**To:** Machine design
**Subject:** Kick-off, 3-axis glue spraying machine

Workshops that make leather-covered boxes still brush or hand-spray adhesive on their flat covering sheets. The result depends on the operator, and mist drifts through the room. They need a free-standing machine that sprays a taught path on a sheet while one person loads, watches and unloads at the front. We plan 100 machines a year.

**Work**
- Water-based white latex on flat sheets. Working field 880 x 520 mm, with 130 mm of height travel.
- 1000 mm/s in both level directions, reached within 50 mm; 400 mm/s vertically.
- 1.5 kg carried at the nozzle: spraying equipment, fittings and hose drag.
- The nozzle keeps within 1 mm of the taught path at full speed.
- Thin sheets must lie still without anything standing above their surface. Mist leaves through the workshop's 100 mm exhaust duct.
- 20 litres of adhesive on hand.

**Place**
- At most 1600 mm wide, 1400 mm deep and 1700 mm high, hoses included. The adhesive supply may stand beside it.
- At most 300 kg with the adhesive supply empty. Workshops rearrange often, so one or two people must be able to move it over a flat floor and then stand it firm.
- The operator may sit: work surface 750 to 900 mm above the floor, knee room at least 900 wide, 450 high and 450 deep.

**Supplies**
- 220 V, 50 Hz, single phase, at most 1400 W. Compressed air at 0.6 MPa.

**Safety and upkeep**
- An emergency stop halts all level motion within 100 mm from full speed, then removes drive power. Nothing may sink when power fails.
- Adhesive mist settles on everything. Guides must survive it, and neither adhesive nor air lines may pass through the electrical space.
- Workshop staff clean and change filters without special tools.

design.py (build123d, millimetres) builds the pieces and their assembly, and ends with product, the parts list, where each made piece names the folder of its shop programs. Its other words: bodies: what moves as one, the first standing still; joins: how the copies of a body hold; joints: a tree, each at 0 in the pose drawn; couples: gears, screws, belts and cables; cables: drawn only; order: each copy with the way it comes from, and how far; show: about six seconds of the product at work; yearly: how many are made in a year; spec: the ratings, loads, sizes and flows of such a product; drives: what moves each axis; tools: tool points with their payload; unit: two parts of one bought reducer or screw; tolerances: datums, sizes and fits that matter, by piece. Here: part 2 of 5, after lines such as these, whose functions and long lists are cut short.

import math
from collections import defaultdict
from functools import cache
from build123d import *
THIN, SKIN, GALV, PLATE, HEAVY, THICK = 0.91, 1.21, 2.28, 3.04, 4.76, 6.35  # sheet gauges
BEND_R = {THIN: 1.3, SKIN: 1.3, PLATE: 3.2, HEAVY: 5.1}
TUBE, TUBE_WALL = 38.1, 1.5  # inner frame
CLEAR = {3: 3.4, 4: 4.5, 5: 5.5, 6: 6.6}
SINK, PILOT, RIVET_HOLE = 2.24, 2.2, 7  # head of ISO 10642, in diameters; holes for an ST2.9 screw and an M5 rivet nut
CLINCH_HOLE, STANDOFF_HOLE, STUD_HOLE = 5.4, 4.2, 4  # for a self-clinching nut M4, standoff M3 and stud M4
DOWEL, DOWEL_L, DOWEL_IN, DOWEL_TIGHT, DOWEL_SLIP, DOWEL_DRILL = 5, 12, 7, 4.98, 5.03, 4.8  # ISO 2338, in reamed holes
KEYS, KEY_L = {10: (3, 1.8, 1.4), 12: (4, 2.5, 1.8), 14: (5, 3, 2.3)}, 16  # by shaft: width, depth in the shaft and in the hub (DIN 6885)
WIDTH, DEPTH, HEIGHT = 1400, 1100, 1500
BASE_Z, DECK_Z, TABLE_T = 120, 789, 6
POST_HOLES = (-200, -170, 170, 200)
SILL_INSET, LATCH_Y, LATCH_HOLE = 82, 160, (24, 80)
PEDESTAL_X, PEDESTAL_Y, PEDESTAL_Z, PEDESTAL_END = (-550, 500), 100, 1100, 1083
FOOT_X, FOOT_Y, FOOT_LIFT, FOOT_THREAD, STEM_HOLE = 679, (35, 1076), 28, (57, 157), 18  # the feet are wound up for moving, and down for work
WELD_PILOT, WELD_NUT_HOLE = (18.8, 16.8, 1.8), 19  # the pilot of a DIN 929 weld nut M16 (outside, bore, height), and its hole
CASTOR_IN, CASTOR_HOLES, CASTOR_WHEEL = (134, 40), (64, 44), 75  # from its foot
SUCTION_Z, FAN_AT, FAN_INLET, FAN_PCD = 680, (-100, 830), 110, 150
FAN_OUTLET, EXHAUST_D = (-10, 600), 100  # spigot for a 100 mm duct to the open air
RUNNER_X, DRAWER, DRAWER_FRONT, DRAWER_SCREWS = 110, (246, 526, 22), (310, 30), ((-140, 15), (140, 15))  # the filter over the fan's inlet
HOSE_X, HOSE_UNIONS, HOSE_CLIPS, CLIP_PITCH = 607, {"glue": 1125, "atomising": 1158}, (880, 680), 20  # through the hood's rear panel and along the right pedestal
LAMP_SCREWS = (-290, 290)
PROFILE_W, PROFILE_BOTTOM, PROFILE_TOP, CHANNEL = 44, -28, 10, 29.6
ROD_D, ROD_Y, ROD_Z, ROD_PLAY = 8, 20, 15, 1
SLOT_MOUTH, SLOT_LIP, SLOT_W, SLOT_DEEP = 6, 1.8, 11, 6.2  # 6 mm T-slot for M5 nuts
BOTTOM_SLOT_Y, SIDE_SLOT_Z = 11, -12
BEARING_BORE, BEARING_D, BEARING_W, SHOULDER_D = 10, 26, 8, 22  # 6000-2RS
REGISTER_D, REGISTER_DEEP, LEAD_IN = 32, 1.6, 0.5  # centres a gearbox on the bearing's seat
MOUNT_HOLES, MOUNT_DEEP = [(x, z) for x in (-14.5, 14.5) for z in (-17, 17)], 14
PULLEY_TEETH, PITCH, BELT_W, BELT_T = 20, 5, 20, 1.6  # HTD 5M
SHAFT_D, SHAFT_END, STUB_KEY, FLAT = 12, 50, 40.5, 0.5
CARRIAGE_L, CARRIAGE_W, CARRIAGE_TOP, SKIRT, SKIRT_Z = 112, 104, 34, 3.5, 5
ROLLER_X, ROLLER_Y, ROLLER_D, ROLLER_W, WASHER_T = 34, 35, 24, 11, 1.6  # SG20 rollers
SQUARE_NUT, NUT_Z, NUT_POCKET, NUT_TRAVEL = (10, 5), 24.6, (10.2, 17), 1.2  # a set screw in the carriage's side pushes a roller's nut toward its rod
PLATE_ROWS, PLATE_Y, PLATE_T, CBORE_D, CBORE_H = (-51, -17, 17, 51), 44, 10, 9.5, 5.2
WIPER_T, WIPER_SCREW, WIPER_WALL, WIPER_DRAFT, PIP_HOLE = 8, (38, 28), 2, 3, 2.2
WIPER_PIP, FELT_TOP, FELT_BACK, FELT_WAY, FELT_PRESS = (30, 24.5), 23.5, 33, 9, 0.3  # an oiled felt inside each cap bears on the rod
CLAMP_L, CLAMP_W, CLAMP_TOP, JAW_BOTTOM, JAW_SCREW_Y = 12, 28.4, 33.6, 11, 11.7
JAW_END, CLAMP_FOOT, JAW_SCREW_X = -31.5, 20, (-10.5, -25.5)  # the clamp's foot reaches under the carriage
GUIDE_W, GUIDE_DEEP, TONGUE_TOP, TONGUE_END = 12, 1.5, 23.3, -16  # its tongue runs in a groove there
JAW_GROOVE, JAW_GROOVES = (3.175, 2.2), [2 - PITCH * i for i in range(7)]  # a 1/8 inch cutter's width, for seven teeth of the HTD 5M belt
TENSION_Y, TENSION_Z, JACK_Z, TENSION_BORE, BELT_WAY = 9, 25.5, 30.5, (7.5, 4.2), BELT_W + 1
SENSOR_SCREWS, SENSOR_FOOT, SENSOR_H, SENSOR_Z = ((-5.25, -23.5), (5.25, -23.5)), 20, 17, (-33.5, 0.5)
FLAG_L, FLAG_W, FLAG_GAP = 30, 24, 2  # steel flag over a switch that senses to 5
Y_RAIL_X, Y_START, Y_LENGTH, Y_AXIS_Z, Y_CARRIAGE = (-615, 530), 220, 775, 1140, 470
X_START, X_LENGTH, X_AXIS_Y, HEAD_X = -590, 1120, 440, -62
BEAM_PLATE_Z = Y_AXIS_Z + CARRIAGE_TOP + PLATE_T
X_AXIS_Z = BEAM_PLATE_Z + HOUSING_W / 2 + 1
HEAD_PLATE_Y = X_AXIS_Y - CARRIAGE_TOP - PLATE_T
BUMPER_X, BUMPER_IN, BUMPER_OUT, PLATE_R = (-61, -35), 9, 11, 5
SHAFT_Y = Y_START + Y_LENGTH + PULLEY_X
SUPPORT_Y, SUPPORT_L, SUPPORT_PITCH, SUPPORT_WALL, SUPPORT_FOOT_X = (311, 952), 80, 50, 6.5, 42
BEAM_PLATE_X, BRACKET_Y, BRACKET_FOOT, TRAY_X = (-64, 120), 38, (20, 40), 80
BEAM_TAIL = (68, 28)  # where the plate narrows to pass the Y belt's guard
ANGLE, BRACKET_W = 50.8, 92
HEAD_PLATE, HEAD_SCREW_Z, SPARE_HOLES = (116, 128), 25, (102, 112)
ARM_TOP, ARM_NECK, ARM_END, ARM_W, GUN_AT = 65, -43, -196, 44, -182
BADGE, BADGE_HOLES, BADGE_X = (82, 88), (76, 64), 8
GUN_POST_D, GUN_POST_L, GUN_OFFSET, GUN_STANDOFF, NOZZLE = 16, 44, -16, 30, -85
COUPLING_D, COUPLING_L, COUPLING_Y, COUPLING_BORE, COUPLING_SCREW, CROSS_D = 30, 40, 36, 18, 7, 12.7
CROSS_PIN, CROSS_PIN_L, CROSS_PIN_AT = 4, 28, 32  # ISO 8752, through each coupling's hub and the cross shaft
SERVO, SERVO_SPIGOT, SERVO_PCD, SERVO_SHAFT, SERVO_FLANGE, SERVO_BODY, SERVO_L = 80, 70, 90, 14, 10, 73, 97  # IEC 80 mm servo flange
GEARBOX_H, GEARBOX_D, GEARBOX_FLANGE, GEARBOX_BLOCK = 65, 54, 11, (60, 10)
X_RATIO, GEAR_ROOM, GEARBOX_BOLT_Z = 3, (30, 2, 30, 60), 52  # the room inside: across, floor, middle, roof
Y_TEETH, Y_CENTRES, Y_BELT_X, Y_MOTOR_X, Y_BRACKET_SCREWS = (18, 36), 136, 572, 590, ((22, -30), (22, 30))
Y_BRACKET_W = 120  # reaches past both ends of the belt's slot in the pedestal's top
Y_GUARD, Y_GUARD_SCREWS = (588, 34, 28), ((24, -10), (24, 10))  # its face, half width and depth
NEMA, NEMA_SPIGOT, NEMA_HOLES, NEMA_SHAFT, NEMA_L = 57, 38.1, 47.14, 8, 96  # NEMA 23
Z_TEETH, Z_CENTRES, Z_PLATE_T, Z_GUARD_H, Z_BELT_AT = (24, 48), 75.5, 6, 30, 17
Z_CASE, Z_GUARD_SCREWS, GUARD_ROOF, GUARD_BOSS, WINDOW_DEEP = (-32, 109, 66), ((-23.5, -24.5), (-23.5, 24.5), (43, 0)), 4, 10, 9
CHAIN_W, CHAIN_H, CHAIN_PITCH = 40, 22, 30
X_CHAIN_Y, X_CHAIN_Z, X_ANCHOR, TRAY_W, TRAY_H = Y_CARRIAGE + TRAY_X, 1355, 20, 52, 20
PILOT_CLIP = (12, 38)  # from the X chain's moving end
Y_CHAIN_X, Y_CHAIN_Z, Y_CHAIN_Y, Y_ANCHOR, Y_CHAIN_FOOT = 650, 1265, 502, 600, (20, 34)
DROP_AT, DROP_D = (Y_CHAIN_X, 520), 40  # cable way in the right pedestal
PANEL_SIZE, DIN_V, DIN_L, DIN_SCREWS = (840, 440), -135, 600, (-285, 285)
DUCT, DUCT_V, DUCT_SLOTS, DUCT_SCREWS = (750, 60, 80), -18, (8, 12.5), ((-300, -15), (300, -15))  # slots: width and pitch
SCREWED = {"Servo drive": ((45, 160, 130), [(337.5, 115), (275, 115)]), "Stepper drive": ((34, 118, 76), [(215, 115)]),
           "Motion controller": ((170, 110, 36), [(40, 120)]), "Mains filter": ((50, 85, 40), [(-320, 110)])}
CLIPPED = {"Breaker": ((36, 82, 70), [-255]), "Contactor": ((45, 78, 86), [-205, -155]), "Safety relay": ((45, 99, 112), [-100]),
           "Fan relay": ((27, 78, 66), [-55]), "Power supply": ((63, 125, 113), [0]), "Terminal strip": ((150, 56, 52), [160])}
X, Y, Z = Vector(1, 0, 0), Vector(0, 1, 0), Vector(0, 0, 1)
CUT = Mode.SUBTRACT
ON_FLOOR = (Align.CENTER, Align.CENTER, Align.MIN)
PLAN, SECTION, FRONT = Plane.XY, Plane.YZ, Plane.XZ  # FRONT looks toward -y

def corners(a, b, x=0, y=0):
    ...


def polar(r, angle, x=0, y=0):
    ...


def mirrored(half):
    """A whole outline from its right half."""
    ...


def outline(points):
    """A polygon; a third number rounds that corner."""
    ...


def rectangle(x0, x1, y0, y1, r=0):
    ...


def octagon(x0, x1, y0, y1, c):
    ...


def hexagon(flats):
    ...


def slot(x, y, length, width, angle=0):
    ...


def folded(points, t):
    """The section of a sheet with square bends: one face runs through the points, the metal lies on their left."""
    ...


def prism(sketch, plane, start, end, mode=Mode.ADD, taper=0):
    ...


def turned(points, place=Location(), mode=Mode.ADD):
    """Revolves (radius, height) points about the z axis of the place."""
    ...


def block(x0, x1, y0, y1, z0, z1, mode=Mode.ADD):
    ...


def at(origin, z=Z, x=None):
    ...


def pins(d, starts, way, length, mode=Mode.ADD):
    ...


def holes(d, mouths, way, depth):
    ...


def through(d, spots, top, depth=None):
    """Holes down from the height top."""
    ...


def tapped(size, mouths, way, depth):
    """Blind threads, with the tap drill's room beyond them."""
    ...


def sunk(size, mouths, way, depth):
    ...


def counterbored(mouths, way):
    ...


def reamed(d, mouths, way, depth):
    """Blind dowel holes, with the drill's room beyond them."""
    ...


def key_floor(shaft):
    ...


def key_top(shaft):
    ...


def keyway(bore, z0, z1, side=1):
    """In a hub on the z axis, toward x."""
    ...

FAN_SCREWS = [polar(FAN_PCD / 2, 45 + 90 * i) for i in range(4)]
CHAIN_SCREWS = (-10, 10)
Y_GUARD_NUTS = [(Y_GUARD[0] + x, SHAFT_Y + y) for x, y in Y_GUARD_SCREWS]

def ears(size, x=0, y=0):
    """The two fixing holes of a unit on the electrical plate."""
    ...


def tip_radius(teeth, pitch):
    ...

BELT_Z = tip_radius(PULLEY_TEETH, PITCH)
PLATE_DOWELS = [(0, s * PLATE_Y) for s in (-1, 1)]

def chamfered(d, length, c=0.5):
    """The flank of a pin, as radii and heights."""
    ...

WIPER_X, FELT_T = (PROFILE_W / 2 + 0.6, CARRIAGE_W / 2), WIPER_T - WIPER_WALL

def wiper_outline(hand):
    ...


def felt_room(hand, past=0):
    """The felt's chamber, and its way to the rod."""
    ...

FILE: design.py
def wiper_cap(hand):
    """A shell, open toward the carriage at z = 0; y is the module's z. Its pip keeps it from turning about the screw, and the rib behind the felt takes a bumper's blow."""
    screw, boss = (hand * WIPER_SCREW[0], WIPER_SCREW[1]), 4.2
    inner, outer, upper = WIPER_X[0] + WIPER_WALL, WIPER_X[1] - WIPER_WALL, (FELT_TOP + WIPER_WALL, CARRIAGE_TOP - WIPER_WALL)
    with BuildPart() as cap:
        prism(wiper_outline(hand), PLAN, 0, WIPER_T, taper=WIPER_DRAFT)
        for room in felt_room(hand, 1):
            prism(room, PLAN, 0, FELT_T, CUT, WIPER_DRAFT)
        for x0, x1, ys in ((inner, WIPER_SCREW[0] - boss, upper), (WIPER_SCREW[0] + boss, outer, upper), (FELT_BACK + WIPER_WALL, outer, (SKIRT_Z + WIPER_WALL, FELT_TOP))):
            prism(rectangle(hand * x0, hand * x1, *ys, 1.5), PLAN, 0, FELT_T, CUT, WIPER_DRAFT)
        through(ROD_D + 0.6, [(hand * ROD_Y, ROD_Z)], WIPER_T)
        turned([(0, 0), (CLEAR[3] / 2 + 0.1, 0), (CLEAR[3] / 2, FELT_T), (3.1, FELT_T), (3.2, WIPER_T), (0, WIPER_T)], Pos(*screw), CUT)
        turned([(0, 0), (1, 0), (0.9, -3), (0, -3)], Pos(hand * WIPER_PIP[0], WIPER_PIP[1]))
    return cap.part


@cache
def make_left_wiper_cap():
    return wiper_cap(-1)


@cache
def make_right_wiper_cap():
    return wiper_cap(1)


@cache
def make_wiper_felt():
    """Oiled. Turned over, it serves the other hand."""
    with BuildPart() as felt:
        for room in felt_room(1):
            prism(room, PLAN, 0, FELT_T)
        through(ROD_D - 2 * FELT_PRESS, [(ROD_Y, ROD_Z)], FELT_T)
    return felt.part


JAW_SCREWS = [(x, s * JAW_SCREW_Y) for x in JAW_SCREW_X for s in (-1, 1)]


@cache
def make_belt_clamp():
    """x runs away from the carriage."""
    draw = [(CLAMP_L / 2, s * TENSION_Y, TENSION_Z) for s in (-1, 1)]
    with BuildPart() as clamp:
        block(-CLAMP_L / 2, CLAMP_L / 2, -CLAMP_W / 2, CLAMP_W / 2, BELT_Z, CLAMP_TOP)
        block(JAW_END, 0, -CLAMP_W / 2, CLAMP_W / 2, BELT_Z, CLAMP_FOOT)
        prism(rectangle(JAW_END, TONGUE_END, 0.05 - GUIDE_W / 2, GUIDE_W / 2 - 0.05), PLAN, CLAMP_FOOT, TONGUE_TOP)
        block(JAW_END, CLAMP_L / 2, -BELT_WAY / 2, BELT_WAY / 2, BELT_Z, BELT_Z + BELT_T, CUT)
        through(CLEAR[3], JAW_SCREWS, CLAMP_FOOT)
        holes(CLEAR[4], draw, -X, CLAMP_L)
        holes(TENSION_BORE[0], draw, -X, TENSION_BORE[1])
        holes(4, [(CLAMP_L / 2, 0, JACK_Z)], -X, CLAMP_L)
    return clamp.part


@cache
def make_belt_jaw():
    with BuildPart() as jaw:
        block(JAW_END, CLAMP_L / 2, -CLAMP_W / 2, CLAMP_W / 2, JAW_BOTTOM, BELT_Z)
        for x in JAW_GROOVES:
            prism(slot(x, 0, BELT_WAY, JAW_GROOVE[0], 90), PLAN, BELT_Z - JAW_GROOVE[1], BELT_Z, CUT)
        through(3, JAW_SCREWS, BELT_Z)
    return jaw.part


@cache
def make_sensor_bracket():
    """y is the module's z."""
    with BuildPart() as bracket:
        prism(rectangle(-SENSOR_FOOT - 8, 11, PROFILE_BOTTOM, 0, 3), PLAN, -HEAVY / 2, HEAVY / 2)
        through(CLEAR[5], [(-SENSOR_FOOT, SIDE_SLOT_Z)], HEAVY / 2, HEAVY)
        through(3, SENSOR_SCREWS, HEAVY / 2, HEAVY)
    return bracket.part


@cache
def make_home_flag():
    """Between the carriage's end and a wiper cap. Its foot passes over the home switch."""
    under = SENSOR_Z[1] + FLAG_GAP
    with BuildPart() as flag:
        prism(folded([(-FLAG_L, under), (SKIN, under), (SKIN, CARRIAGE_TOP - 1)], SKIN), FRONT, -FLAG_W / 2, FLAG_W / 2)
        holes(CLEAR[3], [(0, 0, WIPER_SCREW[1])], X, SKIN)
        holes(2.4, [(0, s * (WIPER_SCREW[0] - WIPER_PIP[0]), WIPER_PIP[1]) for s in (-1, 1)], X, SKIN)
    return flag.part


# ---------------------------------------------------------------- gantry
SUPPORT_SEAT, SUPPORT_SCREW_Z = Y_AXIS_Z + PROFILE_BOTTOM - PEDESTAL_Z, Y_AXIS_Z + SIDE_SLOT_Z - PEDESTAL_Z
SUPPORT_FOOT, SUPPORT_RELIEF = 6, (-14, 16, 6)


@cache
def make_rail_support():
    """x runs along the rail, y across it. It is dowelled to the pedestal once the rails run parallel."""
    side, back, toe, top, ends = PROFILE_W / 2, PROFILE_W / 2 + SUPPORT_WALL, SUPPORT_FOOT_X + 9, SUPPORT_SCREW_Z + 7, (-SUPPORT_PITCH / 2, SUPPORT_PITCH / 2)
    with BuildPart() as support:
        prism(outline([(-side, 0), (toe, 0), (toe, SUPPORT_FOOT), (back, SUPPORT_FOOT), (back, top), (side, top), (side, SUPPORT_SEAT), (-side, SUPPORT_SEAT)]), SECTION, -SUPPORT_L / 2, SUPPORT_L / 2)
        block(-SUPPORT_L / 2, SUPPORT_L / 2, *SUPPORT_RELIEF[:2], 0, SUPPORT_RELIEF[2], CUT)
        through(CLEAR[6], [(x, SUPPORT_FOOT_X) for x in ends], SUPPORT_FOOT)
        through(DOWEL_TIGHT, [(0, SUPPORT_FOOT_X)], SUPPORT_FOOT)
        holes(CLEAR[5], [(x, back, SUPPORT_SCREW_Z) for x in ends], -Y, SUPPORT_WALL)
    return support.part


BEAM_BACK = X_AXIS_Y - PROFILE_BOTTOM
BEAM_PLATE_SCREWS = [(x, s * PLATE_Y) for x in PLATE_ROWS[1::2] for s in (-1, 1)]
Y_CHAIN_SCREWS = [(Y_CHAIN_Y - Y_CARRIAGE + s * 8, -Y_CHAIN_FOOT[0]) for s in (-1, 1)]
BRACKET_DOWEL = sum(BRACKET_FOOT) / 2


def on_beam_plate(inner, rows):
    """The beam bracket's two columns of holes that stand over the plate."""
    return [(BEAM_BACK - Y_CARRIAGE + x, y) for x in rows for y in (0, inner * BRACKET_Y)]


def beam_plate(inner):
    """On a Y carriage; x runs rearward, and inner is the side toward the table."""
    (front, rear), (neck, tail), side = BEAM_PLATE_X, BEAM_TAIL, CARRIAGE_W / 2
    notch = [(BUMPER_X[1], side), (BUMPER_X[1], side - BUMPER_IN, PLATE_R), (BUMPER_X[0], side - BUMPER_IN, PLATE_R), (BUMPER_X[0], side)]
    points = [(front, -side, 2), (neck, -side, 2), (neck, -tail, PLATE_R), (rear, -tail, 2), (rear, side, 2), *notch, (front, side, 1)]
    with BuildPart() as plate:
        prism(outline([(x, inner * y, *r) for x, y, *r in points]), PLAN, 0, PLATE_T)
        counterbored([(x, y, PLATE_T) for x, y in BEAM_PLATE_SCREWS], -Z)
        through(DOWEL_SLIP, PLATE_DOWELS, PLATE_T)
        through(5, on_beam_plate(inner, BRACKET_FOOT) + [(TRAY_X, s * 12) for s in (-1, 1)] + Y_CHAIN_SCREWS * (inner > 0), PLATE_T)
        through(DOWEL_TIGHT, on_beam_plate(inner, [BRACKET_DOWEL]), PLATE_T)
    return plate.part


@cache
def make_left_beam_plate():
    return beam_plate(-1)


@cache
def make_right_beam_plate():
    return beam_plate(1)


@cache
def make_bumper():
    """y runs out of the beam plate's edge."""
    w = (BUMPER_X[1] - BUMPER_X[0]) / 2
    with BuildPart() as bumper:
        prism(outline(mirrored([(w, -BUMPER_IN, PLATE_R), (w, BUMPER_OUT, 2)])), PLAN, -PLATE_T / 2, PLATE_T / 2)
    return bumper.part


BRACKET_SCREWS = [X_AXIS_Z - BEAM_PLATE_Z + s * BOTTOM_SLOT_Y for s in (-1, 1)]


@cache
def make_beam_bracket():
    """Of its three columns of holes, the outer two stand over the plate and the inner two behind the profile."""
    columns = (-BRACKET_Y, 0, BRACKET_Y)
    with BuildPart() as bracket:
        prism(outline([(0, 0), (ANGLE, 0), (ANGLE, THICK), (THICK, THICK), (THICK, ANGLE), (0, ANGLE)]), SECTION, -BRACKET_W / 2, BRACKET_W / 2)
        through(CLEAR[5], [(x, y) for x in columns for y in BRACKET_FOOT], THICK)
        through(DOWEL_SLIP, [(x, BRACKET_DOWEL) for x in columns], THICK)
        holes(CLEAR[5], [(x, 0, z) for x in columns for z in BRACKET_SCREWS], Y, THICK)
    return bracket.part


HEAD_PLATE_SCREWS = corners(2 * PLATE_ROWS[-1], 2 * PLATE_Y)
Z_PROFILE_SCREWS = corners(2 * BOTTOM_SLOT_Y, 2 * HEAD_SCREW_Z)


@cache
def make_head_plate():
    with BuildPart() as plate:
        prism(rectangle(-HEAD_PLATE[0] / 2, HEAD_PLATE[0] / 2, -HEAD_PLATE[1] / 2, HEAD_PLATE[1] / 2, 3), PLAN, 0, PLATE_T)
        counterbored([(x, y, PLATE_T) for x, y in HEAD_PLATE_SCREWS], -Z)
        counterbored([(x, y, 0) for x, y in Z_PROFILE_SCREWS], Z)
        through(CLEAR[3], corners(*SPARE_HOLES), PLATE_T)
        reamed(DOWEL_SLIP, [(x, y, 0) for x, y in PLATE_DOWELS], Z, DOWEL_L - DOWEL_IN + 1)
    return plate.part


ARM_SCREWS = [(x, s * PLATE_Y) for x in PLATE_ROWS[1:] for s in (-1, 1)]
POST_SEAT = 2


@cache
def make_gun_arm():
    """On the Z carriage; x runs upward."""
    half = [(CARRIAGE_W / 2, ARM_TOP, 5), (CARRIAGE_W / 2, ARM_NECK, 5), (ARM_W / 2, ARM_NECK, 7), (ARM_W / 2, ARM_END, 5)]
    with BuildPart() as arm:
        prism(outline([(x, y, r) for y, x, r in mirrored(half)]), PLAN, 0, PLATE_T)
        counterbored([(x, y, PLATE_T) for x, y in ARM_SCREWS], -Z)
        through(3, corners(*BADGE_HOLES, BADGE_X), PLATE_T)
        through(GUN_POST_D, [(GUN_AT, 0)], PLATE_T, POST_SEAT)
        sunk(6, [(GUN_AT, 0, 0)], Z, PLATE_T)
        reamed(DOWEL_SLIP, [(x, y, 0) for x, y in PLATE_DOWELS], Z, DOWEL_L - DOWEL_IN + 1)
    return arm.part


@cache
def make_slide_cover():
    with BuildPart() as cover:
        prism(rectangle(-BADGE[1] / 2, BADGE[1] / 2, -BADGE[0] / 2, BADGE[0] / 2, 10), PLAN, 0, SKIN)
        through(CLEAR[3], corners(*BADGE_HOLES), SKIN)
    return cover.part


GUN_POST, POST_THREAD = chamfered(GUN_POST_D - 0.06, GUN_POST_L + POST_SEAT), 14


@cache
def make_gun_post():
    with BuildPart() as post:
        turned([(0, 0), *GUN_POST, (0, GUN_POST_L + POST_SEAT)])
        tapped(6, [(0, 0, 0)], Z, POST_THREAD)
    return post.part


SERVO_SCREWS = [polar(SERVO_PCD / 2, 45 + 90 * i) for i in range(4)]


def z_case():
    return octagon(Z_CASE[0], Z_CASE[1], -Z_CASE[2] / 2, Z_CASE[2] / 2, 4)


Z_MOUNT_HOLES = [(z, x) for x, z in MOUNT_HOLES]


@cache
def make_z_motor_plate():
    """x runs rearward from the pulley shaft. The motor slides in its slots to tension the belt."""
    with BuildPart() as plate:
        prism(z_case(), PLAN, 0, Z_PLATE_T)
        through(SHOULDER_D, [(0, 0)], Z_PLATE_T)
        sunk(4, [(x, y, Z_PLATE_T) for x, y in Z_MOUNT_HOLES], -Z, Z_PLATE_T)
        prism(slot(Z_CENTRES, 0, NEMA_SPIGOT + 3.2, NEMA_SPIGOT + 0.2), PLAN, 0, Z_PLATE_T, CUT)
        for x, y in corners(NEMA_HOLES, NEMA_HOLES, Z_CENTRES):
            prism(slot(x, y, CLEAR[4] + 3, CLEAR[4]), PLAN, 0, Z_PLATE_T, CUT)
        through(4, Z_GUARD_SCREWS, Z_PLATE_T)
    return plate.part


@cache
def make_z_belt_guard():
    front, back, h, room = Z_CASE[0] + 3, Z_CASE[1] - 3, Z_CASE[2] / 2 - 3, Z_GUARD_H - GUARD_ROOF
    with BuildPart() as guard:
        prism(z_case(), PLAN, 0, Z_GUARD_H)
        prism(outline([(front, -12, 6), (-11, -h, 6), (back, -h, 5.5), (back, h, 5.5), (-11, h, 6), (front, 12, 6)]), PLAN, 0, room, CUT)
        pins(GUARD_BOSS, [(*Z_GUARD_SCREWS[2], 0)], Z, room)
        through(CLEAR[4], Z_GUARD_SCREWS, Z_GUARD_H)
        through(14, [(0, 0)], Z_GUARD_H, GUARD_ROOF)
        prism(rectangle(-14, 14, 4, 20, 3.5), SECTION, Z_CASE[0], Z_CASE[0] + WINDOW_DEEP, CUT)  # the window on the pulley
    return guard.part


Y_MOTOR_DROP = PEDESTAL_Z - PLATE - (Y_AXIS_Z - Y_CENTRES)


@cache
def make_y_motor_bracket():  # the motor slides in its slots to tension the belt
    with BuildPart() as bracket:
        prism(folded([(36, 0), (-HEAVY, 0), (-HEAVY, -Y_MOTOR_DROP - 52)], HEAVY), FRONT, -Y_BRACKET_W / 2, Y_BRACKET_W / 2)
        through(5, Y_BRACKET_SCREWS, 0, HEAVY)
        through(RIVET_HOLE + 3, [(x - Y_MOTOR_X, y - SHAFT_Y) for x, y in Y_GUARD_NUTS], 0, HEAVY)  # room for the guard's nuts
        prism(slot(0, -Y_MOTOR_DROP, SERVO_SPIGOT + 6.4, SERVO_SPIGOT + 0.4, 90), SECTION, -HEAVY, 0, CUT)
        for y, z in SERVO_SCREWS:
            prism(slot(y, z - Y_MOTOR_DROP, CLEAR[5] + 6, CLEAR[5], 90), SECTION, -HEAVY, 0, CUT)
    return bracket.part


@cache
def make_y_belt_guard():
    _, half, deep = Y_GUARD
    high, edge = Y_AXIS_Z - PEDESTAL_Z + half, BEND_R[SKIN] + SKIN
    with BuildPart() as guard:
        block(-SKIN, 0, edge - half, half - edge, edge, high - edge)
        prism(folded([(-deep, -half), (0, -half), (0, half), (-deep, half)], SKIN), PLAN, SUPPORT_FOOT + 1, high - edge)
        prism(folded([(0, high - 10), (0, high), (-deep, high)], SKIN), FRONT, edge - half, half - edge)
        prism(folded([(-SKIN, 10), (-SKIN, 0), (Y_GUARD_SCREWS[0][0] + 10, 0)], SKIN), FRONT, -20, 20)
        through(CLEAR[5], Y_GUARD_SCREWS, SKIN)
    return guard.part


TRAY_SCREWS = [(x + s * 12, 0) for x in Y_RAIL_X for s in (-1, 1)]


@cache
def make_chain_tray():
    w = TRAY_W / 2
    with BuildPart() as tray:
        prism(folded([(-w, TRAY_H), (-w, 0), (w, 0), (w, TRAY_H)], SKIN), SECTION, Y_RAIL_X[0] - 30, Y_RAIL_X[1] + 25)
        through(CLEAR[6], TRAY_SCREWS, SKIN)
        through(CLEAR[4], [(X_ANCHOR, y) for y in CHAIN_SCREWS], SKIN)
    return tray.part


CHAIN_ARM_DROP = 30


@cache
def make_x_chain_arm():
    """From the Z profile's back, over the beam; y runs rearward."""
    reach = X_CHAIN_Y - HEAD_PLATE_Y
    with BuildPart() as arm:
        prism(folded([(reach + PILOT_CLIP[1] + 10, 0), (0, 0), (0, -CHAIN_ARM_DROP - 12)], PLATE), SECTION, -PROFILE_W / 2, PROFILE_W / 2)
        holes(CLEAR[5], [(s * BOTTOM_SLOT_Y, 0, -CHAIN_ARM_DROP) for s in (-1, 1)], Y, PLATE)
        through(CLEAR[4], [(0, reach + y) for y in CHAIN_SCREWS] + [(PILOT_CLIP[0], reach + PILOT_CLIP[1])], 0, PLATE)
    return arm.part


@cache
def make_y_chain_bracket():
    """x runs outward from the right rail's middle."""
    rise, out = Y_CHAIN_Z - BEAM_PLATE_Z - PLATE, Y_CHAIN_X - Y_RAIL_X[1]
    with BuildPart() as bracket:
        prism(folded([(Y_CHAIN_FOOT[0] - 10, 0), (Y_CHAIN_FOOT[1] + 14, 0), (Y_CHAIN_FOOT[1] + 14, rise), (out + 22, rise)], PLATE), FRONT, -16, 16)
        through(CLEAR[5], [(Y_CHAIN_FOOT[0], s * 8) for s in (-1, 1)], PLATE)
        through(CLEAR[4], [(out + x, 0) for x in CHAIN_SCREWS], rise + PLATE, PLATE)
    return bracket.part


# ---------------------------------------------------------------- bought: fasteners
HEADS = {"ISO4762": {4: (7, 4, 3), 5: (8.5, 5, 4), 6: (10, 6, 5)},  # across, high, key
         "ISO7380": {3: (5.7, 1.65, 2), 4: (7.6, 2.2, 2.5), 5: (9.5, 2.75, 3), 6: (10.5, 3.3, 4)},
         "ISO10642": {4: (SINK * 4, 0, 2.5), 5: (SINK * 5, 0, 3), 6: (SINK * 6, 0, 4)}, "ISO4026": {4: (4, 0, 2), 5: (5, 0, 2.5)}}
STANDARD = {"Cap": "ISO4762", "Button": "ISO7380", "Sunk": "ISO10642", "Set": "ISO4026"}
NUTS = {4: (7, 3.2), 5: (8, 4.7), 16: (24, 14.8)}


@cache
def make_screw(standard, d, length):
    across, high, key = HEADS[standard][d]
    r, a = d / 2, across / 2
    head = {"ISO4762": [(r, 0), (a, 0), (a, 0.9 * high), (0.9 * a, high)], "ISO7380": [(r, 0), (a, 0), (a, 0.15 * high), (0.8 * a, 0.65 * high), (0.6 * key + 0.3, high)],
            "ISO10642": [(r, r - a), (a, 0)], "ISO4026": [(r, 0)]}[standard]
    with BuildPart() as screw:
        turned([(0, -length), (0.8 * r, -length), (r, 0.5 - length), *head, (0, high)])
        prism(hexagon(key), PLAN, high - min(0.55 * d, 0.7 * high or d), high, CUT)
    return screw.part


@cache
def make_tapping_screw():
    with BuildPart() as screw:
        turned([(0, -6.5), (0.3, -6.5), (1.45, -4.2), (1.45, 0), (2.75, 0), (2.75, 1.4), (1.8, 2.4), (0, 2.4)])
        block(-1.3, 1.3, -0.3, 0.3, 1.2, 2.4, CUT)
        block(-0.3, 0.3, -1.3, 1.3, 1.2, 2.4, CUT)
    return screw.part


@cache
def make_nut(d, flats=None, high=None):
    with BuildPart() as nut:
        prism(hexagon(flats or NUTS[d][0]), PLAN, 0, high or NUTS[d][1])
        through(d, [(0, 0)], high or NUTS[d][1])
    return nut.part


@cache
def make_weld_nut():
    d, bore, high = WELD_PILOT
    with BuildPart() as nut:
        add(make_nut(16, 24, 13))
        turned([(bore / 2, -high), (d / 2, -high), (d / 2, 0), (bore / 2, 0)])
    return nut.part


@cache
def make_lock_nut():
    with BuildPart() as nut:
        prism(hexagon(NUTS[4][0]), PLAN, 0, NUTS[4][1])
        turned([(0, NUTS[4][1]), (3.3, NUTS[4][1]), (3.3, 4.5), (2.8, 5), (0, 5)])
        through(4, [(0, 0)], 5)
    return nut.part


@cache
def make_clinch_nut():
    with BuildPart() as nut:
        turned([(2, -0.9), (CLINCH_HOLE / 2, -0.9), (CLINCH_HOLE / 2, 0), (3.95, 0), (3.95, 2), (2, 2)])
    return nut.part


@cache
def make_earth_stud():
    """Its head sinks flush into the sheet's far face."""
    with BuildPart() as stud:
        turned([(0, 0), (STUD_HOLE / 2, 0), (STUD_HOLE / 2, 9.5), (1.55, 10), (0, 10)])
    return stud.part


@cache
def make_ring(bore, outside, high):
    """Washers, standoffs, bearing rings."""
    with BuildPart() as ring:
        turned([(bore / 2, 0), (outside / 2, 0), (outside / 2, high), (bore / 2, high)])
    return ring.part


@cache
def make_rivet_nut():  # drawn without the bulge that setting raises behind the wall
    r = RIVET_HOLE / 2
    with BuildPart() as nut:
        turned([(2.6, 0), (r, 0), (r, -10), (r - 0.4, -10.5), (2.5, -10.5), (2.5, -4), (2.6, -3.9)])
    return nut.part


@cache
def make_dowel():
    with BuildPart() as dowel:
        turned([(0, 0), *chamfered(DOWEL, DOWEL_L), (0, DOWEL_L)])
    return dowel.part


@cache
def make_spring_pin():  # its slot is left off
    with BuildPart() as pin:
        turned([(CROSS_PIN / 2 - 0.8, 0), *chamfered(CROSS_PIN, CROSS_PIN_L, 0.4), (CROSS_PIN / 2 - 0.8, CROSS_PIN_L)])
    return pin.part


@cache
def make_key(shaft):
    width = KEYS[shaft][0]
    with BuildPart() as key:
        prism(slot(0, 0, KEY_L, width), PLAN, 0, width)
    return key.part


@cache
def make_square_nut():
    side, high = SQUARE_NUT
    with BuildPart() as nut:
        Box(side, side, high, align=ON_FLOOR)
        through(6, [(0, 0)], high)
    return nut.part


HINGE_PIN = 5  # length of the shoulder


@cache
def make_shoulder_screw():
    """Its shoulder stands on z = 0."""
    with BuildPart() as screw:
        turned([(0, -8), (2, -8), (2.5, -7.5), (2.5, 0), (3, 0), (3, HINGE_PIN), (5, HINGE_PIN), (5, HINGE_PIN + 4.5), (0, HINGE_PIN + 4.5)])
        prism(hexagon(3), PLAN, HINGE_PIN + 2, HINGE_PIN + 4.5, CUT)
    return screw.part


@cache
def make_knurled_screw():
    with BuildPart() as screw:
        turned([(0, -12), (2, -12), (2.5, -11.5), (2.5, 0), (5, 0), (5, 7.5), (10, 7.5), (10, 11.5, 0.5), (0, 11.5)])
    return screw.part


@cache
def make_slot_nut():
    with BuildPart() as nut:
        prism(outline(mirrored([(5.2, -5.8), (5.2, -SLOT_LIP), (2.85, -SLOT_LIP), (2.85, -0.5)])), SECTION, -5, 5)
        through(5, [(0, 0)], 0, 6)
    return nut.part


# ---------------------------------------------------------------- bought: drive parts
@cache
def make_guide_rod(length):
    with BuildPart() as rod:
        turned([(0, 0), *chamfered(ROD_D, length - ROD_PLAY), (0, length - ROD_PLAY)])
    return rod.part


@cache
def make_roller():
    with BuildPart() as roller:
        Cylinder(ROLLER_D / 2, ROLLER_W)
        Torus(ROLLER_Y - ROD_Y, ROD_D / 2 + 0.02, mode=CUT)
        Cylinder(3, ROLLER_W, mode=CUT)
    return roller.part


@cache
def make_pulley(teeth, pitch, bore, belt, screw, key=1, flanged=True):
    """HTD pulley with a set screw along x. Its keyway lies under the screw (1), opposite it (-1), or it has none."""
    r, wide, groove = tip_radius(teeth, pitch), belt / 2 + 1, 0.32 * pitch
    with BuildPart() as pulley:
        with BuildSketch():
            Circle(r)
            with PolarLocations(r - 0.11 * pitch, teeth):
                Circle(groove, mode=CUT)
        extrude(amount=wide, both=True)
        if flanged:
            pins(2 * (r + 2.15), [(0, 0, wide), (0, 0, -wide - 1.5)], Z, 1.5)
        through(bore, [(0, 0)], wide + 2, 2 * wide + 4)
        if key:
            keyway(bore, -wide - 2, wide + 2, key)
        holes(screw, [(0, 0, 0)], X, r + 1)
    return pulley.part


@cache
def make_belt(centres, r0, r1, width, thick=BELT_T):  # the belt's back, on the tips of two pulleys; its teeth are left off
    with BuildPart() as belt:
        for grow, mode in ((thick, Mode.ADD), (0, CUT)):
            a, b, angle = r0 + grow, r1 + grow, math.degrees(math.acos((r0 - r1) / centres))
            with BuildSketch():
                with BuildLine():
                    ThreePointArc(polar(a, angle), (-a, 0), polar(a, -angle))
                    Line(polar(a, -angle), polar(b, -angle, centres))
                    ThreePointArc(polar(b, -angle, centres), (centres + b, 0), polar(b, angle, centres))
                    Line(polar(b, angle, centres), polar(a, angle))
                make_face()
            extrude(amount=width / 2, both=True, mode=mode)
    return belt.part


@cache
def make_coupling():
    r, a, b, near, far = COUPLING_D / 2, COUPLING_BORE, COUPLING_L - COUPLING_BORE, BEARING_BORE / 2, CROSS_D / 2 + 0.01
    with BuildPart() as coupling:
        turned([(near, LEAD_IN), (near + LEAD_IN, 0), (r, 0), (r, 15), (r - 1, 15), (r - 1, 16), (r, 16), (r, 24), (r - 1, 24), (r - 1, 25), (r, 25), (r, COUPLING_L),
                (far + 1, COUPLING_L), (far, COUPLING_L - 1), (far, b), (4, b), (4, a), (near, a)])
        keyway(BEARING_BORE, 0, a)
        holes(5, [(0, 0, COUPLING_SCREW)], X, r)
        holes(CROSS_PIN, [(-r, 0, CROSS_PIN_AT)], X, COUPLING_D)
    return coupling.part

@cache
def make_gearbox_case():
    """Its foot on z = 0, where a spigot enters the end housing's register. Four bolts go through it before the motor goes on."""
    under, b, (room, floor, _, roof) = GEARBOX_H - GEARBOX_FLANGE, GEARBOX_BLOCK[0] / 2, GEAR_ROOM
    with BuildPart() as case:
        pins(GEARBOX_D, [(0, 0, 0)], Z, under)
        turned([(BEARING_D / 2 + 0.5, 0), (REGISTER_D / 2 - 0.02, 0), (REGISTER_D / 2 - 0.02, -1.2), (REGISTER_D / 2 - 0.3, -1.5), (BEARING_D / 2 + 0.5, -1.5)])
        prism(rectangle(-b, b, -b, b, 12), PLAN, under - GEARBOX_BLOCK[1], under)
        prism(rectangle(-SERVO / 2, SERVO / 2, -SERVO / 2, SERVO / 2, 6), PLAN, under, GEARBOX_H)
        through(SERVO_SPIGOT, [(0, 0)], GEARBOX_H, 3.5)
        through(SHOULDER_D, [(0, 0)], GEARBOX_H)
        through(room + 0.1, [(0, 0)], roof, roof - floor)
        through(CLEAR[4], MOUNT_HOLES, GEARBOX_H)
        through(7.5, MOUNT_HOLES, GEARBOX_H, GEARBOX_H - GEARBOX_BOLT_Z)
        through(5, SERVO_SCREWS, GEARBOX_H, GEARBOX_FLANGE)
    return case.part


def gearbox_hub(bore, low, high):  # the sun or the planets' carrier, without teeth
    with BuildPart() as hub:
        turned([(bore / 2, low), (GEAR_ROOM[0] / 2, low), (GEAR_ROOM[0] / 2, high), (bore / 2, high)])
        keyway(bore, low, high)
    return hub.part


@cache
def make_gearbox_input():
    return gearbox_hub(SERVO_SHAFT, GEAR_ROOM[2] + 0.05, GEAR_ROOM[3] - 0.05)


@cache
def make_gearbox_output():
    return gearbox_hub(BEARING_BORE, GEAR_ROOM[1] + 0.05, GEAR_ROOM[2] - 0.05)


def fluted(size, notch):
    h, n = size / 2, size / 2 - notch
    quarter = [(h, n - 2), (h - 2, n), (n, n, 3), (n, h - 2), (n - 2, h)]
    return outline([(*polar(math.hypot(*p[:2]), math.degrees(math.atan2(p[1], p[0])) + 90 * k), *p[2:]) for k in range(4) for p in quarter])


@cache
def make_servo_case():
    """Flange face on z = 0, shaft toward -z."""
    with BuildPart() as case:
        prism(rectangle(-SERVO / 2, SERVO / 2, -SERVO / 2, SERVO / 2, 6), PLAN, 0, SERVO_FLANGE)
        prism(fluted(SERVO - 2, 13), PLAN, SERVO_FLANGE, SERVO_BODY)
        pins(SERVO_SPIGOT - 0.04, [(0, 0, 0)], -Z, 3)
        through(CLEAR[5], SERVO_SCREWS, SERVO_FLANGE)
        turned([(0, -3), (SERVO_SHAFT / 2 + 0.03, -3), (SERVO_SHAFT / 2 + 0.03, 14), (22.5, 14), (22.5, 58), (SERVO_SHAFT / 2 + 0.03, 58), (SERVO_SHAFT / 2 + 0.03, 70), (0, 70)], mode=CUT)
    return case.part


@cache
def make_servo_encoder():
    with BuildPart() as encoder:
        prism(fluted(SERVO - 2, 13), PLAN, SERVO_BODY, SERVO_L)
        chamfer(encoder.edges().group_by(Axis.Z)[-1], 1.2)
        pins(13, [(x, SERVO / 2 - 2, SERVO_BODY + 11) for x in (-10, 10)], Y, 12)  # power and encoder plugs
    return encoder.part


def rotor(shaft, out, core, start, end):
    r = shaft / 2
    with BuildPart() as part:
        turned([(0, -out), (r - 0.5, -out), (r, 0.5 - out), (r, start), (core, start), (core, end), (r, end), (r, end + 11), (0, end + 11)])
        if shaft in KEYS:
            prism(slot(0, 3 + KEY_L / 2 - out, KEY_L, KEYS[shaft][0], 90), SECTION, key_floor(shaft), key_top(shaft))
        else:
            block(r - FLAT, r, -r, r, -out, -5, CUT)
    return part.part


@cache
def make_servo_rotor():
    return rotor(SERVO_SHAFT, 30, 22, 14.05, 57.95)


@cache
def make_stepper_case():
    h = NEMA / 2
    with BuildPart() as case:
        prism(rectangle(-h, h, -h, h, 4), PLAN, 0, 6)
        prism(fluted(NEMA, 9), PLAN, 6, 56)
        prism(octagon(-h, h, -h, h, 7), PLAN, 56, NEMA_L)  # brake and encoder
        pins(NEMA_SPIGOT, [(0, 0, 0)], -Z, 1.6)
        pins(12, [(h - 1, 0, 76)], X, 10)
        through(4, corners(NEMA_HOLES, NEMA_HOLES), 6)
        turned([(0, -2), (NEMA_SHAFT / 2 + 0.03, -2), (NEMA_SHAFT / 2 + 0.03, 12), (17.5, 12), (17.5, 46), (NEMA_SHAFT / 2 + 0.03, 46), (NEMA_SHAFT / 2 + 0.03, 58), (0, 58)], mode=CUT)
    return case.part


@cache
def make_stepper_rotor():
    return rotor(NEMA_SHAFT, 21, 17, 12.05, 45.95)


@cache
def make_chain_end(links):
    """End bracket and the links that stay straight; they run toward -x."""
    w, h = CHAIN_W / 2, CHAIN_H
    with BuildPart() as chain:
        block(-12, 12, -w, w, 0, 3)
        for s in (-1, 1):
            block(-chain_reach(links), 12, s * (w - 4), s * w, 0, h)
        for i in range(links):
            x = -CHAIN_PITCH * (i + 1)
            block(x - 7, x + 7, -w, w, 0, 2.5)
            block(x - 7, x + 7, -w, w, h - 2.5, h)
            for s in (-1, 1):
                holes(9, [(x + CHAIN_PITCH / 2, s * w, h / 2)], -s * Y, 1.2)
                block(x - 0.8, x + 0.8, s * (w - 1.2), s * w, 0, h, CUT)
        through(CLEAR[4], [(0, y) for y in CHAIN_SCREWS], 3)
    return chain.part


def chain_reach(links):
    return CHAIN_PITCH * links + 9


@cache
def make_home_switch():
    with BuildPart() as switch:
        prism(rectangle(-SENSOR_H / 2, SENSOR_H / 2, *SENSOR_Z, 1.5), PLAN, 0, SENSOR_H)
        through(CLEAR[3], SENSOR_SCREWS, SENSOR_H)
    return switch.part


@cache
def make_needle_valve():
    with BuildPart() as valve:
        block(-13, 24, -28, -1, 0, SENSOR_H)
        block(24, 46, -25, -3, 6, 28)
        block(17, 24, -21, -7, 6, 24)
        pins(11, [(5, -10, 17)], Z, 18)
        pins(11, [(-7, -10, 17)], Z, 12)
        through(CLEAR[3], SENSOR_SCREWS, SENSOR_H)
    return valve.part


# ---------------------------------------------------------------- bought: gun
GLUE_PORT = (29, -44)


@cache
def make_spray_gun():
    """About its mounting bore; the needle's axis is upright."""
    axis = Pos(GUN_OFFSET, 0, 0)
    with BuildPart() as gun:
        prism(outline([(-31, -14, 6), (12, -14, 8), (12, 14, 6), (0, 22, 3), (-31, 22, 3)]), FRONT, -13, 13)
        turned([(0, NOZZLE + 5), (1.5, NOZZLE + 5), (4, NOZZLE + 9), (10, NOZZLE + 10), (10, -72), (13, -71), (13, -61), (11, -60), (11, -40), (8, -37), (8, -12), (12, -10), (12, 16),
                (16, 18), (16, 33), (14, 35), (9.5, 35), (9.5, 47), (12.5, 47), (12.5, 55), (11.5, 56), (12.5, 57), (12.5, 66), (11, 67), (0, 67)], axis)
        for s in (-1, 1):  # the air cap's horns
            prism(outline([(GUN_OFFSET + s * 9.5, NOZZLE + 11), (GUN_OFFSET + s * 4.5, NOZZLE + 11), (GUN_OFFSET + s * 5, NOZZLE), (GUN_OFFSET + s * 8, NOZZLE)]), FRONT, -3, 3)
        turned([(0, 0), (6, 0), (6, 58), (4, 59), (4, 64), (5.5, 64), (5.5, 74), (3, 75), (3, 80), (0, 80)], at((GUN_OFFSET - 7, 0, -57), (-0.27, 0, 1)))  # air passage and pattern valve
        pins(11, [(GUN_OFFSET, 0, GLUE_PORT[1])], X, 20)
        prism(Pos(0, GLUE_PORT[1]) * hexagon(14), SECTION, 2, 17)
        pins(8, [(17, 0, GLUE_PORT[1])], X, 5)
        pins(14, [(10, 0, 0)], X, 12)
        for y in (-6.5, 6.5):
            pins(10, [(3, y, 14)], (1, 0, 1), 20)  # pilot and atomising air
        holes(GUN_POST_D, [(0, -20, 0)], Y, 40)
        holes(6, [(0, 0, 0)], X, 22)
        holes(1.5, [(GUN_OFFSET, 0, NOZZLE)], Z, 20)
        holes(5, [(GUN_OFFSET, 0, NOZZLE + 14)], Z, GLUE_PORT[1] - NOZZLE - 11)
        holes(5, [(GUN_OFFSET, 0, GLUE_PORT[1])], X, 40)
    return gun.part


@cache
def make_elbow():
    with BuildPart() as elbow:
        pins(13, [(-12, 0, 0)], X, 12)
        Sphere(7.2)
        pins(13.6, [(0, 0, 0)], Z, 20)
        holes(8, [(0, 0, 20)], -Z, 15)
        holes(8, [(-12, 0, 0)], X, 6)
        holes(5, [(0, 0, -2.5)], Z, 10)
        holes(5, [(-12, 0, 0)], X, 12)
    return elbow.part


# ---------------------------------------------------------------- bought: panel parts, with the panel's face on z = 0
def barrel(d, length):
    return [(0, -length), (d / 2 - 1, -length), (d / 2 - 1, -14), (d / 2, -14), (d / 2, 0)]


@cache
def make_button():
    with BuildPart() as button:
        turned([*barrel(22, 42), (14.5, 0), (14.5, 4), (13, 7), (10.5, 7), (10.5, 3), (0, 3)])
    return button.part


@cache
def make_button_cap():
    with BuildPart() as cap:
        turned([(0, 3), (10.4, 3), (10.4, 7.5), (9, 8.5), (0, 8.5)])
    return cap.part


@cache
def make_selector_knob():
    with BuildPart() as knob:
        turned([(0, 3), (10.4, 3), (10.4, 9), (0, 9)])
        prism(slot(0, 0, 23, 6), PLAN, 9, 21)
    return knob.part


@cache
def make_mushroom():
    with BuildPart() as head:
        turned([(0, 3), (9, 3), (9, 13), (15, 13), (15, 20, 3), (8, 23), (0, 23.5)])
    return head.part


@cache
def make_isolator_plate():
    with BuildPart() as plate:
        prism(rectangle(-32, 32, -32, 32, 3), PLAN, 0, 7)
        pins(22, [(0, 0, 0)], -Z, 14)
        through(6.2, [(0, 0)], 7, 21)
    return plate.part


@cache
def make_isolator_knob():
    with BuildPart() as knob:
        turned([(0, 7), (28, 7), (27, 21), (23, 21), (22, 13), (0, 13)])
        prism(outline([(-33, -3, 2), (20, -7, 4), (20, 7, 4), (-33, 3, 2)]), PLAN, 13, 34)
        pins(6, [(0, 0, 7)], -Z, 37)
    return knob.part


@cache
def make_isolator_block():
    with BuildPart() as switch:
        prism(octagon(-24, 24, -24, 24, 6), PLAN, 0, 52)
        through(22, [(0, 0)], 16)
        through(6, [(0, 0)], 30)
    return switch.part


@cache
def make_gauge():
    with BuildPart() as gauge:
        turned([*barrel(40, 26), (26, 0), (26, 4), (23, 9), (20, 9), (20, 3), (0, 3)])
        pins(10, [(0, 0, -26)], -Z, 14)
        prism(Rot(0, 0, 40) * outline([(-7, -1.5), (16, -0.4), (16, 0.4), (-7, 1.5)]), PLAN, 5, 6)
        pins(5, [(0, 0, 3)], Z, 3.5)
    return gauge.part


@cache
def make_gauge_dial():
    with BuildPart() as dial:
        turned([(2.6, 3), (19.9, 3), (19.9, 4), (2.6, 4)])
        with Locations((0, 0, 4)), PolarLocations(16.5, 11, -45, 270, endpoint=True):
            Box(4, 0.7, 0.6, mode=CUT)
    return dial.part


@cache
def make_regulator():
    with BuildPart() as regulator:
        prism(octagon(-20, 20, -20, 20, 5), PLAN, -SKIN - 42, -SKIN)
        turned([(0, -SKIN), (15, -SKIN), (15, 10), (12, 10), (12, 14), (13.5, 14), (13, 40), (11, 42), (0, 42)])
        with Locations((0, 0, 30)), PolarLocations(13.8, 12):
            Cylinder(1.4, 26, mode=CUT)
    return regulator.part


@cache
def make_socket():
    with BuildPart() as socket:
        turned([*barrel(16, 22), (9.5, 0), (9.5, 2), (8, 2), (8, 7), (6.3, 7), (6.3, -4), (0, -4)])
    return socket.part


@cache
def make_pendant_plug():
    with BuildPart() as plug:
        pins(12.6, [(0, 0, -3)], Z, 10)
        prism(outline(mirrored([(18, 7), (18, 20, 2), (7, 34), (5, 46)])), FRONT, -8, 8)
        pins(6, [(s * 14, 0, 18) for s in (-1, 1)], Z, 16)
    return plug.part


@cache
def make_gland(thread, bore):
    r = thread / 2
    with BuildPart() as gland:
        prism(hexagon(thread + 4), PLAN, 0, 5)
        turned([(0, -9), (r, -9), (r, 5), (r + 1.5, 5), (r + 1.5, 15, 3), (0, 15)])
        through(bore, [(0, 0)], 15, 24)
    return gland.part


@cache
def make_tube_guide():
    with BuildPart() as guide:
        turned([(4.5, -9, 4), (10, -9), (10, 0), (15, 0), (15, 11, 1.5), (4.5, 11, 8)])
    return guide.part


UNION_END = 20


@cache
def make_union(tube):
    with BuildPart() as union:
        prism(hexagon(19), PLAN, 0, 6)
        turned([(0, -UNION_END), (6.5, -UNION_END), (6.5, -14), (8, -14), (8, 14), (6.5, 14), (6.5, UNION_END), (0, UNION_END)])
        through(tube, [(0, 0)], UNION_END, 2 * UNION_END)
    return union.part


@cache
def make_tube_clip(tube, *sides):
    """A loop on one or both sides of its screw; the tubes run along y."""
    r, reach = tube / 2, CLIP_PITCH / 2
    with BuildPart() as clip:
        block(-reach if -1 in sides else -6, reach, -6, 6, 0, 1.5)
        pins(tube + 3, [(s * reach, -6, r + 1.5) for s in sides], Y, 12)
        holes(tube, [(s * reach, -6, r + 1.5) for s in sides], Y, 12)
        through(CLEAR[4], [(0, 0)], 1.5)
    return clip.part


@cache
def make_grommet():
    r = DROP_D / 2
    with BuildPart() as grommet:
        turned([(r - 2, 2), (r + 3, 2), (r + 3, 0), (r, 0), (r, -PLATE), (r + 0.7, -PLATE), (r - 0.5, -PLATE - 3), (r - 2, -PLATE - 3)])
    return grommet.part


LATCH_DEEP, LATCH_AXIS, LATCH_BUTTON, LATCH_SCREWS, CAM_T = 20, 29, -21, (-24, 8), 3
CAM_Z = -SKIN - TUBE  # behind the door's post


@cache
def make_latch():
    """Its button lets the handle spring out of the well; a quarter turn of that frees the cam, and it pulls the door open."""
    w, h = (v / 2 - 0.2 for v in LATCH_HOLE)
    with BuildPart() as latch:
        prism(rectangle(-14, 14, -43, 43, 3), PLAN, 0, 3)
        prism(rectangle(-w, w, -h, h, 2), PLAN, -LATCH_DEEP, 0)
        prism(rectangle(-9.5, 9.5, -12, 38.5, 2), PLAN, -11, 3, CUT)
        through(14, [(0, LATCH_BUTTON)], 3, 6)
        through(8, [(0, LATCH_AXIS)], 0, LATCH_DEEP)
        holes(4, [(0, y, -LATCH_DEEP) for y in LATCH_SCREWS], Z, 7.5)
    return latch.part


@cache
def make_latch_handle():
    with BuildPart() as handle:
        prism(rectangle(-9, 9, 1, 38, 2), PLAN, -1, 3)
        turned([(0, 0), (7, 0), (7, -11), (4, -11), (4, CAM_Z), (0, CAM_Z)], Pos(0, LATCH_AXIS))
        block(-2.8, 2.8, LATCH_AXIS - 2.8, LATCH_AXIS + 2.8, CAM_Z - CAM_T, CAM_Z)
        holes(4, [(0, LATCH_AXIS, CAM_Z - CAM_T)], Z, 10)
    return handle.part


@cache
def make_latch_knob():
    with BuildPart() as knob:
        turned([(0, -3), (6.9, -3), (6.9, 4, 1), (0, 4)], Pos(0, LATCH_BUTTON))
    return knob.part


@cache
def make_latch_clamp():
    w = LATCH_HOLE[0] / 2 + 0.5
    with BuildPart() as clamp:
        block(-w - 2, w + 2, -34, 18, -LATCH_DEEP - 2, -SKIN)
        block(-w, w, -34, 18, -LATCH_DEEP, 0, CUT)
        through(CLEAR[4], [(0, y) for y in LATCH_SCREWS], -LATCH_DEEP, 2)
    return clamp.part


@cache
def make_latch_cam():
    with BuildPart() as cam:
        prism(slot(13, 0, 42, 16), PLAN, -CAM_T, 0)
        block(-2.8, 2.8, -2.8, 2.8, -CAM_T, 0, CUT)
    return cam.part


@cache
def make_pendant():
    """Hangs by its eye on the origin; z points away from the wall."""
    with BuildPart() as pendant:
        prism(outline(mirrored([(46, -210, 10), (46, -120), (52, -95), (52, -12, 10)])), PLAN, 0, 17)
        prism(rectangle(-11, 11, -16, 8, 6), PLAN, 7, 12)
        through(11, [(0, -3)], 12, 5)
    return pendant.part


@cache
def make_pendant_face():
    with BuildPart() as face:
        prism(outline(mirrored([(46, -210, 10), (46, -120), (52, -95), (52, -12, 10)])), PLAN, 17, 26)
        prism(rectangle(-38, 38, -86, -32, 2), PLAN, 24.5, 26, CUT)
        with Locations((0, -152, 26)), GridLocations(15.5, 14.5, 5, 7):
            Box(12, 10, 2.4)
    return face.part


@cache
def make_pendant_boot():
    with BuildPart() as boot:
        prism(outline(mirrored([(6, -246), (17, -232, 2), (17, -210)])), PLAN, 3, 19)
    return boot.part


# ---------------------------------------------------------------- bought: castors and feet
CASTOR_TRAIL, CASTOR_AXLE = 30, CASTOR_WHEEL / 2 - BASE_Z


@cache
def make_castor_plate():
    with BuildPart() as plate:
        prism(rectangle(-42, 42, -32, 32, 7), PLAN, -3, 0)
        pins(56, [(0, 0, -3)], -Z, 8)
        through(CLEAR[6], corners(*CASTOR_HOLES), 0, 3)
    return plate.part


@cache
def make_castor_fork():
    t, z = CASTOR_TRAIL, CASTOR_AXLE
    with BuildPart() as fork:
        turned([(0, -11), (30, -11), (31, -14), (29, -26), (0, -26)])
        prism(outline([(-22, -20), (t + 14, -20), (t + 16, z - 14, 12), (t - 10, z - 14, 12), (-22, -42, 10)]), FRONT, -21, 21)
        block(-30, t + 40, -17.5, 17.5, z - 20, -30, CUT)
        pins(12, [(t, -24, z)], Y, 48)
        prism(outline([(t + 6, -20), (t + 26, -24), (t + 52, -40), (t + 66, -40), (t + 66, -44), (t + 48, -46), (t + 22, -36), (t + 6, -30)]), FRONT, -17, 17)  # brake pedal
    return fork.part


@cache
def make_castor_hub():
    with BuildPart() as hub:
        turned([(6.03, -17.4), (11, -17.4), (11, -11), (22, -11), (24, -15), (28, -15), (28, 15), (24, 15), (22, 11), (11, 11), (11, 17.4), (6.03, 17.4)])
    return hub.part


@cache
def make_castor_tyre():
    with BuildPart() as tyre:
        turned([(28, -15), (CASTOR_WHEEL / 2, -15, 7), (CASTOR_WHEEL / 2, 15, 7), (28, 15)])
    return tyre.part


@cache
def make_foot():
    with BuildPart() as foot:
        turned([(0, 9), (47, 9), (47, 21, 2), (16, 38), (11, 44), (8, 44), (8, FOOT_THREAD[1]), (0, FOOT_THREAD[1])])
        prism(hexagon(21), PLAN, 44, FOOT_THREAD[0])
    return foot.part


@cache
def make_foot_pad():
    with BuildPart() as pad:
        turned([(0, 0), (46, 0, 2), (46, 9), (0, 9)])
    return pad.part


# ---------------------------------------------------------------- bought: electrics and air
@cache
def make_screwed_unit(name):
    w, h, d = size = SCREWED[name][0]
    with BuildPart() as unit:
        block(-w / 2, w / 2, -h / 2, h / 2, 0, d)
        block(-w / 2, w / 2, -h / 2 - 12, h / 2 + 12, 0, 2.5)
        through(CLEAR[4], ears(size), 2.5)
        for s in (-1, 1):
            block(-w / 2 + 5, w / 2 - 5, s * (h / 2 - 6), s * (h / 2 - 18), d, d + 9)  # terminal plugs
        if "drive" in name:
            with Locations((w / 2, 0, d / 2)), GridLocations(1, 12, 1, int(h / 12) - 1):
                Box(14, 6, d - 24, mode=CUT)  # cooling fins
    return unit.part


@cache
def make_din_rail():  # EN 60715, 35 x 7.5
    with BuildPart() as rail:
        prism(outline(mirrored([(13.5, 0), (13.5, 6.5), (17.5, 6.5), (17.5, 7.5), (12.5, 7.5), (12.5, 1)])), SECTION, -DIN_L / 2, DIN_L / 2)
        through(CLEAR[4], [(x, 0) for x in DIN_SCREWS], 1)
    return rail.part


@cache
def make_clipped_unit(name):
    w, h, d = CLIPPED[name][0]
    with BuildPart() as unit:
        prism(outline(mirrored([(15.5, 7.5), (15.5, 22), (17.5, 22), (17.5, 6.5), (16.8, 6.5), (17.5, 3), (19, 3), (19, 22), (21, 22), (21, 3), (h / 2, 3), (h / 2, d - 18), (h / 2 - 16, d - 18), (h / 2 - 16, d)])), SECTION, -w / 2, w / 2)
        count = max(int(w / 9), 2)
        holes(4, [((i + 0.5 - count / 2) * w / count, s * (h / 2 - 8), d - 18) for i in range(count) for s in (-1, 1)], -Z, 8)
    return unit.part


@cache
def make_duct():
    """Slotted, with a divider between the mains and the signal wires."""
    (length, wide, deep), (slot_w, pitch) = DUCT, DUCT_SLOTS
    with BuildPart() as duct:
        block(-length / 2, length / 2, -wide / 2, wide / 2, 0, deep)
        for s in (-1, 1):
            block(-length / 2, length / 2, s * 0.75, s * (wide / 2 - 1.5), 2, deep, CUT)
        with Locations((0, 0, 8)), GridLocations(pitch, 1, round(length / pitch) - 1, 1):
            Box(slot_w, wide, deep, align=ON_FLOOR, mode=CUT)
        through(CLEAR[4], DUCT_SCREWS, 2)
    return duct.part


@cache
def make_duct_lid():
    length, w, deep = DUCT[0], DUCT[1] / 2, DUCT[2]
    with BuildPart() as lid:
        prism(outline(mirrored([(w, deep), (w, deep - 6), (w + 1.5, deep - 6), (w + 1.5, deep + 1.5)])), SECTION, -length / 2, length / 2)
    return lid.part


@cache
def make_fan():
    """Inlet flange on z = 0."""
    x, z, h = FAN_OUTLET[0] - FAN_AT[0], FAN_OUTLET[1] - SUCTION_Z, EXHAUST_D + 4
    end = DEPTH + 40 - FAN_AT[1]
    with BuildPart() as fan:
        pins(170, [(0, 0, 0)], -Z, 8)
        pins(FAN_INLET + 8, [(0, 0, 0)], -Z, -z - h / 2 + 1)
        turned([(0, z - h / 2), (50, z - h / 2), (50, z - h / 2 - 15), (62, z - h / 2 - 15), (62, z - h / 2 - 170, 12), (0, z - h / 2 - 170)])
        for wall, mode in ((0, Mode.ADD), (2, CUT)):
            pins(2 * (x + h / 2 - 12 - wall), [(12, 0, z - h / 2 + wall)], Z, h - 2 * wall, mode)
            pins(EXHAUST_D - 1 - 2 * wall, [(x, 0, z)], Y, end, mode)
        for i in range(-3, 4):  # finger guard
            half = math.sqrt((EXHAUST_D / 2 - 1.5) ** 2 - (11 * i) ** 2)
            block(x - half, x + half, end - 6, end - 3, z + 11 * i - 0.6, z + 11 * i + 0.6)
        through(FAN_INLET, [(0, 0)], 0, 40)
        through(5, FAN_SCREWS, 0, 8)
    return fan.part


@cache
def make_filter_pad():
    w, length, high = DRAWER
    with BuildPart() as pad:
        block(3 - w / 2, w / 2 - 3, 3 - length, -3, SKIN, SKIN + high - 2)
    return pad.part


@cache
def make_lamp():
    with BuildPart() as lamp:
        prism(outline(mirrored([(9, 0), (9, 18, 7)])), SECTION, LAMP_SCREWS[0] + 8, LAMP_SCREWS[1] - 8)
        block(LAMP_SCREWS[0] - 7, LAMP_SCREWS[1] + 7, -6, 6, 0, 2.5)
        through(CLEAR[3], [(x, 0) for x in LAMP_SCREWS], 2.5)
    return lamp.part


def air_bracket():
    block(-13, 70, -26, 26, 0, 3)
    through(CLEAR[5], [(0, s * (POST_HOLES[-1] - POST_HOLES[-2]) / 2) for s in (-1, 1)], 3)


@cache
def make_air_filter():
    with BuildPart() as unit:
        air_bracket()
        block(26, 70, -20, 20, 3, 47)
        turned([(0, -110), (5, -110), (5, -96), (19, -94, 8), (19, 0), (15, 0), (15, 62, 3), (0, 62)], at((48, 0, 26), Y))
    return unit.part


@cache
def make_air_valve():
    with BuildPart() as unit:
        air_bracket()
        block(30, 66, -26, 26, 3, 25)
        block(37, 59, 26, 62, 3, 31)
    return unit.part


# ---------------------------------------------------------------- bought: pressure tank
CLAMP_ANGLES = (0, 90, 180, 270)


def radial(angle):
    """An upright plane through the tank's axis."""
    return Plane((0, 0, 0), Vector(*polar(1, angle)), Vector(*polar(1, angle - 90)))
